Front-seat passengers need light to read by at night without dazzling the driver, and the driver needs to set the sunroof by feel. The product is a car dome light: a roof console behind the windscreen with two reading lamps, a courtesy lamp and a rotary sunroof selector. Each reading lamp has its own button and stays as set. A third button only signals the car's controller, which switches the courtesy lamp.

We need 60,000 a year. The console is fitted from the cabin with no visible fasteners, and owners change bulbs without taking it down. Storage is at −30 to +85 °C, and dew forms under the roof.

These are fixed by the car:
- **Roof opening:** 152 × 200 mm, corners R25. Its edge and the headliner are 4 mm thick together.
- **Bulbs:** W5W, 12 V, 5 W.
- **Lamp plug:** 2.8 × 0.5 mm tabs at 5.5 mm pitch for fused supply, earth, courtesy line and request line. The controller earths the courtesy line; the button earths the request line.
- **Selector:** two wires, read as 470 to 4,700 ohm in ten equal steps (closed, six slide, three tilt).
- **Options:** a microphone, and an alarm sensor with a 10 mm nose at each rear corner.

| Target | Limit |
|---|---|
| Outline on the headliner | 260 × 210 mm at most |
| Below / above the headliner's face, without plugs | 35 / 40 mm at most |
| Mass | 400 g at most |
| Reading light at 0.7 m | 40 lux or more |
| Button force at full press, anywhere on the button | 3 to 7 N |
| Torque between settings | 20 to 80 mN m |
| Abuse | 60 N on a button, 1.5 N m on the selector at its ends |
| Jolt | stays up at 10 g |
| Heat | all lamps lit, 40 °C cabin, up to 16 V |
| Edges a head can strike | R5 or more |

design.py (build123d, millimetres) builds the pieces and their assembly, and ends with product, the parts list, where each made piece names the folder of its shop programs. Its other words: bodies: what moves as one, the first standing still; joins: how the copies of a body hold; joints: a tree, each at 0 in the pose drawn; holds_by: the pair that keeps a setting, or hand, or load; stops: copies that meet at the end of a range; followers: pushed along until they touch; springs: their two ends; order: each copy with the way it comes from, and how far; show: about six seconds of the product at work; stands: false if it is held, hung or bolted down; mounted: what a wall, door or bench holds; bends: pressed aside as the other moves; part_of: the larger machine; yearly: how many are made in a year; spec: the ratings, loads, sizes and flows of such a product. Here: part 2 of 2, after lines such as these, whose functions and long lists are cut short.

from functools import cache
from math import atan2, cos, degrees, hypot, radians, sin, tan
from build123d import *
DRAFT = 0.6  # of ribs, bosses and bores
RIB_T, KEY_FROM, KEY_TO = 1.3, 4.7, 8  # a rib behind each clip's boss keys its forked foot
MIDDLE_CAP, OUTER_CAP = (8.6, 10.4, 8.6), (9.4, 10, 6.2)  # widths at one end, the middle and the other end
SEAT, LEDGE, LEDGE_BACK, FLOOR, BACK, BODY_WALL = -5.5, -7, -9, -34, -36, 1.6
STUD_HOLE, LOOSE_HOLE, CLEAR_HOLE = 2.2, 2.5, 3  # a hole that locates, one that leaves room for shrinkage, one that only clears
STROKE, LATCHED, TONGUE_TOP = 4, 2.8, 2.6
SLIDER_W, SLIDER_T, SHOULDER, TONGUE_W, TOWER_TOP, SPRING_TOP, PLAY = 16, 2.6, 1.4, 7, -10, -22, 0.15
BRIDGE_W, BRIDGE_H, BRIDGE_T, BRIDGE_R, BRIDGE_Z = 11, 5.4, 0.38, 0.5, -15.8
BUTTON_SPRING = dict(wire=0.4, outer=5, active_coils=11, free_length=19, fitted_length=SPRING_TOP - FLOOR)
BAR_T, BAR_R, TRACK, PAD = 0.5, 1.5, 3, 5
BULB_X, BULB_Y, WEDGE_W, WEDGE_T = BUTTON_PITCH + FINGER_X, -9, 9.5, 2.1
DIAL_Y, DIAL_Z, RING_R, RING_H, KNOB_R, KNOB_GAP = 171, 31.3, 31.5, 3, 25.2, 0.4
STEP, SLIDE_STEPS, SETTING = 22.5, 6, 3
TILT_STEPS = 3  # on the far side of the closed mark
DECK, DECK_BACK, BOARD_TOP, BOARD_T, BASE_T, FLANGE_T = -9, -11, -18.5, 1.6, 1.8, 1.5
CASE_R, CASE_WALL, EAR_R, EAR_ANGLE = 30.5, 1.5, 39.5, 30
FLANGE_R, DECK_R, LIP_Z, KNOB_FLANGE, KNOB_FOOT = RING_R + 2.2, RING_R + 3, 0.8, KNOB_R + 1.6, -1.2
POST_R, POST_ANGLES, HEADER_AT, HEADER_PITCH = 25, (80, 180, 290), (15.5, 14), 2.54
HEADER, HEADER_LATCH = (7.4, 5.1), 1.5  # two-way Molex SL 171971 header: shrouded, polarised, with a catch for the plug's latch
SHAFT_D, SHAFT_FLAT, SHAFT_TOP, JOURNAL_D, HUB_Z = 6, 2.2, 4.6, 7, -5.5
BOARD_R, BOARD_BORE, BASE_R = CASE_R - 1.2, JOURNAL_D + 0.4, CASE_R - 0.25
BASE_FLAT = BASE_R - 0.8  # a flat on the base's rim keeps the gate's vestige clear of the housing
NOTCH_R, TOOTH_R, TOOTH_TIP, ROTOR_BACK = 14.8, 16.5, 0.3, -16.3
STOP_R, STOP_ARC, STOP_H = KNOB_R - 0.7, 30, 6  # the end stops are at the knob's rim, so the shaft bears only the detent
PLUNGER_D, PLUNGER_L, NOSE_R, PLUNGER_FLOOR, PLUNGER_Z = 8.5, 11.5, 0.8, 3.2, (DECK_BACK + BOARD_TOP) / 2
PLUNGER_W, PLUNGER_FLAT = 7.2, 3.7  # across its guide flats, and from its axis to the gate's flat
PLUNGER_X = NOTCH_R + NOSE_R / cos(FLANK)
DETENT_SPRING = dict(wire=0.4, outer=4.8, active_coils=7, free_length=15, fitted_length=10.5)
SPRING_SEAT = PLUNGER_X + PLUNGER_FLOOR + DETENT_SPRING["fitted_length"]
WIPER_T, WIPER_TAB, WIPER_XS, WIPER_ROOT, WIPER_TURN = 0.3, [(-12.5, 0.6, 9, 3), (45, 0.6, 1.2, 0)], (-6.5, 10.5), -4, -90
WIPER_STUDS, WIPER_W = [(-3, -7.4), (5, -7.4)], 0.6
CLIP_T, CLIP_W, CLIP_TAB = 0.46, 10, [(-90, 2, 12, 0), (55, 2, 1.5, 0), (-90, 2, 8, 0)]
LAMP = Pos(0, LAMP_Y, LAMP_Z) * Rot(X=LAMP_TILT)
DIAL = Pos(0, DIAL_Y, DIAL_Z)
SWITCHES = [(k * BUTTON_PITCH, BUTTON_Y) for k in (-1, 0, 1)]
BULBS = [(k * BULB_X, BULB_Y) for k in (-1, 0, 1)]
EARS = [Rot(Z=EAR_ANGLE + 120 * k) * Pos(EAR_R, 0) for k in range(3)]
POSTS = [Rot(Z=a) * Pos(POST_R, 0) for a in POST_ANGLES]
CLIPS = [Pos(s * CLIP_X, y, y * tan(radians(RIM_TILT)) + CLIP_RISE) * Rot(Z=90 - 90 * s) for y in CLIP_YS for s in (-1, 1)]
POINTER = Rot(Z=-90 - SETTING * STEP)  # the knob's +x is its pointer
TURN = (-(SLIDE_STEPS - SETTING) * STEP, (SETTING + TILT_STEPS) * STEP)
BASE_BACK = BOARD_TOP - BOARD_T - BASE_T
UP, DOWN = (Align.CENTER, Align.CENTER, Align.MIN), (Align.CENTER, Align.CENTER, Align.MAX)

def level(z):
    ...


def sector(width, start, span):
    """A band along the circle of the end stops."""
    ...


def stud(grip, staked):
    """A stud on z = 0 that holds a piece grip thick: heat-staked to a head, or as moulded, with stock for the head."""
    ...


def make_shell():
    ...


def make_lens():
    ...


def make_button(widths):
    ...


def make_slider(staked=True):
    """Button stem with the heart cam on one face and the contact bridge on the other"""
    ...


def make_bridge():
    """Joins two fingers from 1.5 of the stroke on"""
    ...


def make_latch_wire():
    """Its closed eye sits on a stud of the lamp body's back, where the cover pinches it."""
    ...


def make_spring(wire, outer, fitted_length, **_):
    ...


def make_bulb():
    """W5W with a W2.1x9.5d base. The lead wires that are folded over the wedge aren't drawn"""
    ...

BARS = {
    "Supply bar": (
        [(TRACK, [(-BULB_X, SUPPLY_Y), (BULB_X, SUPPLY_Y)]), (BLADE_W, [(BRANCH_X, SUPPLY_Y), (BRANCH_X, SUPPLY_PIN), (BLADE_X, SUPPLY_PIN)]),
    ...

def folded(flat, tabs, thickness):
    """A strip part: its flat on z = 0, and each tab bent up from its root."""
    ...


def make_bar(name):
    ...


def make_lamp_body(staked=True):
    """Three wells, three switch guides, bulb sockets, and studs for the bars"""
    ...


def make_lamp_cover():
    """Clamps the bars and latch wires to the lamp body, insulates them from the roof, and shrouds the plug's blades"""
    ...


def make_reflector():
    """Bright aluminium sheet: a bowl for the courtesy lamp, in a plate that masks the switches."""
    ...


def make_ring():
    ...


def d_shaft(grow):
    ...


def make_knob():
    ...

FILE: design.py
def make_housing(staked=True):
    """Deck with the shaft's bearing, the ring's spigot and key, the stop rib, the plunger's channel and the board's posts"""
    with BuildPart() as housing:
        with BuildSketch(level(DECK_BACK)):
            Circle(DECK_R)
            with Locations(*EARS), Locations((-3, 0)):
                SlotCenterToCenter(6, 9)
            with Locations(*EARS):
                Circle(1.6, mode=Mode.SUBTRACT)
        extrude(amount=DECK - DECK_BACK)
        with Locations((0, 0, DECK)):
            Cylinder(JOURNAL_D / 2 + 1.8, 0.8, align=UP)
            with Locations((RING_R + 1.8, 0)):
                Box(2.4, 3, FLANGE_T - 0.2, align=UP)
        Hole(JOURNAL_D / 2 + 0.12)
        with BuildSketch(level(DECK)):
            Circle(RING_R - 1.55)
            Circle(RING_R - 2.8, mode=Mode.SUBTRACT)
        extrude(amount=1.2)
        lost = degrees((KNOB_FOOT - DECK) * tan(radians(DRAFT)) / STOP_R)  # to the draft of lug and rib
        with BuildSketch(level(DECK)):
            add(POINTER * sector(2, 180 + TURN[1] + STOP_ARC / 2 - lost, 360 - TURN[1] + TURN[0] - STOP_ARC + 2 * lost))
        extrude(amount=STOP_H, taper=DRAFT)
        with BuildSketch(level(DECK_BACK)):
            Circle(CASE_R + CASE_WALL)
            Circle(CASE_R, mode=Mode.SUBTRACT)
        extrude(amount=BASE_BACK - DECK_BACK, taper=DRAFT)
        with BuildSketch(level(DECK_BACK)):
            with Locations((TOOTH_R + 0.6, 0)):
                Rectangle(CASE_R - TOOTH_R, PLUNGER_W + 3.3, align=(Align.MIN, Align.CENTER))
            with Locations((SPRING_SEAT, 0)):
                Rectangle(20, PLUNGER_W + 0.2, align=(Align.MAX, Align.CENTER), mode=Mode.SUBTRACT)
            with Locations(*POSTS):
                Circle(2)
        extrude(amount=BOARD_TOP - DECK_BACK, taper=DRAFT)
        with Locations(*POSTS), Locations(Pos(Z=BOARD_TOP) * Rot(X=180)):
            add(stud(BOARD_T + BASE_T, staked))
    return housing.part


def make_rotor(staked=True):
    """Star wheel with the knob's shaft, and studs for the wiper. Its flanks are bowed, so that they are equally steep up to the tip"""
    top, notches = DECK_BACK - 0.3, SLIDE_STEPS + TILT_STEPS + 1
    with BuildPart() as rotor:
        with BuildSketch(level(ROTOR_BACK)) as star:
            with BuildLine():
                for k in range(1, notches + 1):
                    for s in (-1, 1):
                        ThreePointArc(*(Vector(NOTCH_R + f * (TOOTH_R - NOTCH_R), 0).rotate(Axis.Z, (k + s * f / 2) * STEP) for f in (0, 0.5, 1)))
                CenterArc((0, 0), TOOTH_R, STEP / 2, notches * STEP - 360)
            make_face()
            fillet(star.vertices(), TOOTH_TIP)
        extrude(amount=top - ROTOR_BACK)
        with BuildSketch(level(top)):
            Circle(NOTCH_R - 1.3)
        extrude(amount=-2.9, mode=Mode.SUBTRACT)
        with BuildSketch(Plane.XZ):
            r = JOURNAL_D / 2
            Polygon((0, HUB_Z), (r - 0.06, HUB_Z), (r, DECK_BACK - 0.1), (r + 1, DECK_BACK - 0.1), (r + 1.1, ROTOR_BACK), (r + 1, BOARD_TOP + 0.1),
                    (r + 0.04, BOARD_TOP + 0.1), (r, BASE_BACK), (0, BASE_BACK), align=None)
        revolve()
        with BuildSketch(level(HUB_Z)):
            add(d_shaft(0))
        extrude(amount=SHAFT_TOP - HUB_Z, taper=DRAFT)
        with BuildSketch(Plane.XZ):
            Polygon((0, BASE_BACK), (2.2, BASE_BACK), (1.9, HUB_Z - 2), (1.2, HUB_Z), (1, SHAFT_TOP - 1.5), (0, SHAFT_TOP - 1.5), align=None)
        revolve(mode=Mode.SUBTRACT)
        with Locations(*(Rot(Z=WIPER_TURN) * Pos(x, y, ROTOR_BACK) * Rot(X=180) for x, y in WIPER_STUDS)):
            add(stud(WIPER_T, staked))
    return rotor.part


def make_plunger():
    """Its axis is z, and its origin the centre of its nose. Four flats guide it, and keep its gate in an empty corner of the channel"""
    r, bore = PLUNGER_D / 2, DETENT_SPRING["outer"] / 2 + 0.15
    with BuildPart() as plunger:
        with BuildSketch(Plane.XZ):
            with BuildLine():
                nose = CenterArc((0, 0), NOSE_R, -90, 40)
                Polyline(nose @ 1, (r - 0.09, 2.45), (r, PLUNGER_L), (bore + 0.09, PLUNGER_L), (bore, PLUNGER_FLOOR), (1.4, PLUNGER_FLOOR),
                         (0.6, 1.2), (0, 1.2), nose @ 0)
            make_face()
        revolve()
        with BuildSketch(level(PLUNGER_L)):
            Rectangle(PLUNGER_W, PLUNGER_W, rotation=45)
            split(bisect_by=Plane.YZ.offset(PLUNGER_FLAT), keep=Keep.BOTTOM)
        extrude(amount=-PLUNGER_L - 2 * NOSE_R, taper=DRAFT, mode=Mode.INTERSECT)
    return plunger.part


WIPER_TABS = [(x + s * WIPER_W, WIPER_ROOT, 90, WIPER_W, WIPER_TAB, 0) for x in WIPER_XS for s in (-1, 1)]


def wiper_flat():
    with BuildSketch() as flat:
        with Locations((sum(WIPER_XS) / 2, WIPER_STUDS[0][1])):
            Rectangle(WIPER_XS[1] - WIPER_XS[0] + 3 * WIPER_W, 5.2)
        chamfer(flat.vertices().group_by(Axis.Y)[0], 1.5)
        with Locations(*((x, y) for x, y, *_ in WIPER_TABS)):
            Rectangle(WIPER_W, 2, align=(Align.CENTER, Align.MAX))
        with Locations(*WIPER_STUDS):
            Circle(STUD_HOLE / 2, mode=Mode.SUBTRACT)
    return flat.sketch


def make_wiper():
    """One pair of fingers runs on the board's common ring, the other on the ladder's pads"""
    return folded(wiper_flat(), WIPER_TABS, WIPER_T)


def make_board():
    """Carries the selector's pads and resistor ladder"""
    with BuildPart() as board:
        Cylinder(BOARD_R, BOARD_T, align=UP)
        Hole(BOARD_BORE / 2)
        with Locations(*POSTS):
            Hole(STUD_HOLE / 2)
    return board.part


def header_outline(grow):
    with BuildSketch() as outline:
        with Locations(HEADER_AT), Locations((0, HEADER_LATCH / 2)):
            Rectangle(HEADER[0] + 2 * grow, HEADER[1] + HEADER_LATCH + 2 * grow)
    return outline.sketch


def make_base():
    """Cover behind the board, with the shaft's second bearing and a collar that steadies the header against the harness"""
    with BuildPart() as base:
        Cylinder(BASE_R, BASE_T, align=UP)
        split(bisect_by=Plane.YZ.offset(BASE_FLAT), keep=Keep.BOTTOM)
        with BuildSketch():
            add(header_outline(1.9))
        extrude(amount=-2.5, taper=DRAFT)
        with BuildSketch(level(BASE_T)):
            add(header_outline(0.3))
        extrude(amount=-2.5 - BASE_T, taper=-DRAFT, mode=Mode.SUBTRACT)
        Hole(JOURNAL_D / 2 + 0.12)
        with Locations(*POSTS):
            Hole(STUD_HOLE / 2)
    return base.part


# ---- Mounting

CLIP_TABS = [(CLIP_W / 2, 0, 0, CLIP_W, CLIP_TAB, 0)]

def clip_flat():
    with BuildSketch() as flat:
        with Locations((CLIP_W / 2, 0)):
            Rectangle(CLIP_W / 2 + KEY_TO, CLIP_W, align=(Align.MAX, Align.CENTER))
        chamfer(flat.vertices().group_by(Axis.X)[0], 1.5)
        with Locations((-KEY_TO, 0)):  # fork for the shell's key
            Rectangle(2 * (KEY_TO - KEY_FROM + 0.3), RIB_T + 0.2, mode=Mode.SUBTRACT)
        Circle(1.6, mode=Mode.SUBTRACT)
    return flat.sketch


def make_roof_clip():
    """Drawn relaxed: in the car its nose springs out over the edge of the roof retainer"""
    return folded(clip_flat(), CLIP_TABS, CLIP_T)


def make_screw():
    with BuildPart() as screw:
        Cylinder(2.75, 2.4, align=UP)
        fillet(screw.edges().sort_by(Axis.Z)[-1], 1)
        Cylinder(1.45, 7.2, align=DOWN)
        with Locations((0, 0, -7.2)):
            Cone(0.3, 1.45, 2.3, align=DOWN)
    return screw.part


STAND = Rot(X=90)
IN_LAMP, IN_DIAL = STAND * LAMP, STAND * DIAL
IN_SWITCH = [IN_LAMP * Pos(at) for at in SWITCHES]
ON_BACK = IN_LAMP * Pos(Z=BACK - BAR_T)

if __name__ == "__main__":
    outer_button, slider, bridge, wire = make_button(OUTER_CAP), make_slider(), make_bridge(), make_latch_wire()
    spring, link, bulb, clip, screw = make_spring(**BUTTON_SPRING), make_bar("Link bar"), make_bulb(), make_roof_clip(), make_screw()
    assembly = Compound(children=[
        STAND * make_shell(),  # Shell-1
        IN_LAMP * make_lamp_body(),  # Lamp body-1
        IN_LAMP * make_lens(),  # Lens-1
        IN_LAMP * Pos(Z=SEAT) * make_reflector(),  # Reflector-1
        IN_SWITCH[0] * Rot(Z=180) * outer_button,  # Outer button-1
        IN_SWITCH[2] * outer_button,  # Outer button-2
        IN_SWITCH[1] * make_button(MIDDLE_CAP),  # Middle button-1
        *[at * slider for at in IN_SWITCH],  # Slider
        *[at * Pos(0, BRIDGE_T - SLIDER_T / 2, BRIDGE_Z) * Rot(X=90) * bridge for at in IN_SWITCH],  # Bridge
        *[at * Pos(Z=FLOOR) * spring for at in IN_SWITCH],  # Button spring
        *[at * wire for at in IN_SWITCH[::2]],  # Latch wire
        ON_BACK * make_bar("Supply bar"),  # Supply bar-1
        ON_BACK * make_bar("Earth bar"),  # Earth bar-1
        ON_BACK * make_bar("Courtesy bar"),  # Courtesy bar-1
        ON_BACK * make_bar("Request bar"),  # Request bar-1
        *[ON_BACK * Pos(x, 0) * link for x in (-BULB_X, BULB_X)],  # Link bar
        ON_BACK * make_lamp_cover(),  # Lamp cover-1
        *[IN_LAMP * Pos(x, y, FLOOR) * bulb for x, y in BULBS],  # Bulb
        IN_DIAL * make_ring(),  # Scale ring-1
        IN_DIAL * POINTER * make_knob(),  # Knob-1
        IN_DIAL * make_housing(),  # Selector housing-1
        IN_DIAL * POINTER * make_rotor(),  # Rotor-1
        IN_DIAL * POINTER * Rot(Z=WIPER_TURN) * Pos(Z=ROTOR_BACK - WIPER_T) * make_wiper(),  # Wiper-1
        IN_DIAL * Pos(PLUNGER_X, 0, PLUNGER_Z) * Rot(Y=90) * Rot(Z=45) * make_plunger(),  # Plunger-1
        IN_DIAL * Pos(PLUNGER_X + PLUNGER_FLOOR, 0, PLUNGER_Z) * Rot(Y=90) * make_spring(**DETENT_SPRING),  # Detent spring-1
        IN_DIAL * Pos(Z=BOARD_TOP - BOARD_T) * make_board(),  # Selector board-1
        IN_DIAL * Pos(Z=BASE_BACK) * make_base(),  # Selector base-1
        *[STAND * at * Pos(Z=-CLIP_T) * clip for at in CLIPS],  # Roof clip
        *[IN_DIAL * ear * Pos(Z=DECK_BACK) * Rot(X=180) * screw for ear in EARS],  # Screw
        *[STAND * at * Pos(Z=-CLIP_T) * Rot(X=180) * screw for at in CLIPS],  # Screw
    ])


def spot(frame, *at):
    return [round(v, 3) for v in (frame * Pos(*at)).position]


def way(frame, *along):
    return [round(v, 5) for v in (frame * Pos(*along)).position - frame.position]

def made(name, material, finish, **more):
    return {name: {"folder": name.lower().replace(" ", "_"), "material": material, "finish": finish, **more}}


def copies(name, count):
    return [f"{name}-{k + 1}" for k in range(count)]


GREY, BLACK, NATURAL = "#b5b2ab plastic", "black plastic", "white plastic"
FRONT, REAR, OUT, IN = way(IN_LAMP, 0, 0, 1), way(IN_LAMP, 0, 0, -1), way(IN_DIAL, 0, 0, 1), way(IN_DIAL, 0, 0, -1)
BUTTONS = {"left button": "Outer button-1", "middle button": "Middle button-1", "right button": "Outer button-2"}
LATCHES = {"left button": ["Latch wire-1", "Slider-1"], "right button": ["Latch wire-2", "Slider-3"]}
BAR_COPIES = ["Supply bar-1", "Earth bar-1", "Courtesy bar-1", "Request bar-1", *copies("Link bar", 2)]
FEEDS = ["Link bar-1", "Request bar-1", "Link bar-2"]

product = {
    "name": "Car roof console with lamps and sunroof selector",
    "yearly": 60000,
    "pieces": {
        **made("Shell", "PC-ABS", GREY),
        **made("Lens", "PC", "clear"),
        **made("Lamp body", "PBT-GF30", "#6b6760 plastic", set=True),
        **made("Lamp cover", "PBT-GF30", "#6b6760 plastic"),
        **made("Reflector", "aluminium 1050-H14", "polished aluminium"),
        **made("Outer button", "PC-ABS", GREY),
        **made("Middle button", "PC-ABS", GREY),
        **made("Slider", "acetal (POM)", NATURAL, set=True),
        **made("Bridge", "brass C260", "silver"),
        **made("Button spring", "stainless spring steel 301", "steel"),
        **made("Latch wire", "stainless spring steel 301", "steel", flexible=True),
        **{name: made(name, "phosphor bronze", "tin" if name in ("Supply bar", "Courtesy bar") else "silver", flexible=True)[name] for name in BARS},
        **made("Scale ring", "PC-ABS", "#a5a39c plastic"),
        **made("Knob", "PC-ABS", GREY),
        **made("Selector housing", "PC-ABS", BLACK, set=True),
        **made("Rotor", "acetal (POM)", NATURAL, set=True),
        **made("Wiper", "phosphor bronze", "silver", flexible=True),
        **made("Plunger", "PA6", NATURAL),
        **made("Detent spring", "stainless spring steel 301", "steel"),
        **made("Selector board", "FR4", "green"),
        **made("Selector base", "PC-ABS", BLACK),
        **made("Roof clip", "spring steel", "zinc steel", flexible=True),
        "Bulb": {"bought": "wedge bulb W5W 12 V 5 W, base W2.1x9.5d", "finish": "clear", "material": "glass", "grams": 1.5},
        "Screw": {"bought": "TAPPING 2.9x9.5"},
    },
    "bodies": {
        "frame": ["Shell-1"],
        **{name: [cap, f"Slider-{k}", f"Bridge-{k}"] for k, (name, cap) in enumerate(BUTTONS.items(), 1)},
        "knob": ["Knob-1", "Rotor-1", "Wiper-1"],
        "plunger": ["Plunger-1"],
    },
    "joins": [
        ["Lamp body-1", "Shell-1", "snap"], ["Lens-1", "Lamp body-1", "snap"], ["Selector housing-1", "Selector base-1", "stake"],
        ["Lamp body-1", "Lamp cover-1", "stake"], ["Lamp body-1", "Reflector-1", "stake"],
        *([f"Slider-{k}", f"Bridge-{k}", "stake"] for k in (1, 2, 3)),
        *([slider, "Lamp body-1", "snap"] for slider in copies("Slider", 3)),  # the barbs only end the stroke; the sliders slide
        *([cap, f"Slider-{k}", "press"] for k, cap in enumerate(BUTTONS.values(), 1)),
        *([bulb, "Supply bar-1", "clamp"] for bulb in copies("Bulb", 3)),
        *([bulb, bar, "clamp"] for bulb, bar in zip(copies("Bulb", 3), ["Link bar-1", "Courtesy bar-1", "Link bar-2"])),
        ["Rotor-1", "Wiper-1", "stake"], ["Knob-1", "Rotor-1", "press"],  # the flat drives, and the ring's lip keeps the knob on
    ],
    "joints": [
        *({"name": name, "type": "slide", "on": "frame", "moves": name, "at": spot(at, 0, 0, 0), "axis": REAR, "range": [0, STROKE],
           **({"holds_by": LATCHES[name]} if name in LATCHES else {})} for name, at in zip(BUTTONS, IN_SWITCH)),
        {"name": "knob", "type": "hinge", "on": "frame", "moves": "knob", "at": spot(IN_DIAL, 0, 0, 0), "axis": OUT, "range": list(TURN),
         "holds_by": ["Plunger-1", "Rotor-1"]},
        {"name": "plunger", "type": "slide", "on": "frame", "moves": "plunger", "at": spot(IN_DIAL, PLUNGER_X, 0, PLUNGER_Z),
         "axis": [1, 0, 0], "range": [0, TOOTH_R + NOSE_R - PLUNGER_X]},
    ],
    "stops": [
        *({"joint": name, "at": at, "between": [f"Slider-{k}", "Lamp body-1"]} for k, name in enumerate(BUTTONS, 1) for at in (0, STROKE)),
        *({"joint": "knob", "at": at, "between": ["Knob-1", "Selector housing-1"]} for at in TURN),
    ],
    "followers": [{"joint": "plunger", "between": ["Plunger-1", "Rotor-1"], "toward": -1}],
    "bends": [
        *LATCHES.values(), ["Wiper-1", "Selector board-1"],
        *([bar, f"{piece}-{k}"] for k, feed in enumerate(FEEDS, 1) for bar in (feed, "Earth bar-1") for piece in ("Slider", "Bridge")),
    ],
    "springs": [
        *({"copy": f"Button spring-{k}", "from": ["frame", spot(at, 0, 0, FLOOR)], "to": [name, spot(at, 0, 0, SPRING_TOP)]}
          for k, (name, at) in enumerate(zip(BUTTONS, IN_SWITCH), 1)),
        {"copy": "Detent spring-1", "from": ["frame", spot(IN_DIAL, SPRING_SEAT, 0, PLUNGER_Z)],
         "to": ["plunger", spot(IN_DIAL, PLUNGER_X + PLUNGER_FLOOR, 0, PLUNGER_Z)]},
    ],
    "order": [
        {"put": ["Shell-1"]},
        {"group": "lamp", "steps": [
            {"put": ["Lamp body-1"]},
            {"put": ["Reflector-1"], "from": FRONT, "travel": 25},
            {"put": copies("Button spring", 3), "from": FRONT, "travel": 40},
            *(step for k in (1, 2, 3) for step in (
                {"group": f"stem {k}", "steps": [{"put": [f"Slider-{k}"]}, {"put": [f"Bridge-{k}"], "from": way(IN_LAMP, 0, -1, 0), "travel": 10}]},
                {"put": [f"@stem {k}"], "from": FRONT, "travel": 45})),
            {"put": BAR_COPIES, "from": REAR, "travel": 30},
            {"put": copies("Latch wire", 2), "from": REAR, "travel": 40},
            {"put": ["Lamp cover-1"], "from": REAR, "travel": 15},
            {"put": list(BUTTONS.values()), "from": FRONT, "travel": 15},
            {"put": copies("Bulb", 3), "from": FRONT, "travel": 45},
            {"put": ["Lens-1"], "from": FRONT, "travel": 25}]},
        {"put": ["@lamp"], "from": FRONT, "travel": 60},
        {"put": ["Scale ring-1"], "from": IN, "travel": 35},
        {"group": "selector", "steps": [
            {"put": ["Selector housing-1"]},
            {"group": "rotor", "steps": [{"put": ["Wiper-1"]}, {"put": ["Rotor-1"], "from": OUT, "travel": 12}]},
            {"put": ["@rotor"], "from": IN, "travel": 35},
            {"group": "detent", "steps": [{"put": ["Plunger-1"]}, {"put": ["Detent spring-1"], "from": [1, 0, 0], "travel": 15}]},
            {"put": ["@detent"], "from": IN, "travel": 20},
            {"put": ["Selector board-1"], "from": IN, "travel": 15},
            {"put": ["Selector base-1"], "from": IN, "travel": 15},
            {"put": ["Knob-1"], "from": OUT, "travel": 20}]},
        {"put": ["@selector"], "from": IN, "travel": 45},
        {"put": copies("Roof clip", 4), "from": IN, "travel": 20},
        {"put": copies("Screw", 7), "from": IN, "travel": 35},
    ],
    "show": [
        {"move": {"left button": STROKE}, "seconds": 0.4},
        {"light": True, "move": {"left button": LATCHED}, "seconds": 0.4},
        {"move": {"right button": STROKE}, "seconds": 0.4},
        {"move": {"right button": LATCHED, "middle button": STROKE}, "seconds": 0.4},
        {"move": {"middle button": 0}, "seconds": 0.4},
        {"move": {"knob": TURN[0]}, "seconds": 1},
        {"move": {"knob": TURN[1]}, "seconds": 1.6},
        {"move": {"knob": 0, "left button": STROKE, "right button": STROKE}, "seconds": 1},
        {"light": False, "move": {"left button": 0, "right button": 0}, "seconds": 0.4},
    ],
    "stands": False,
    "mounted": copies("Roof clip", 4),
    "part_of": "car",
    "spec": {"volts": 12, "watts": 15,  # the fuse is in the car
             "loads": [{"joint": "knob", "newton_metres": 1.5}, *({"joint": name, "newtons": 60} for name in BUTTONS)]},
}
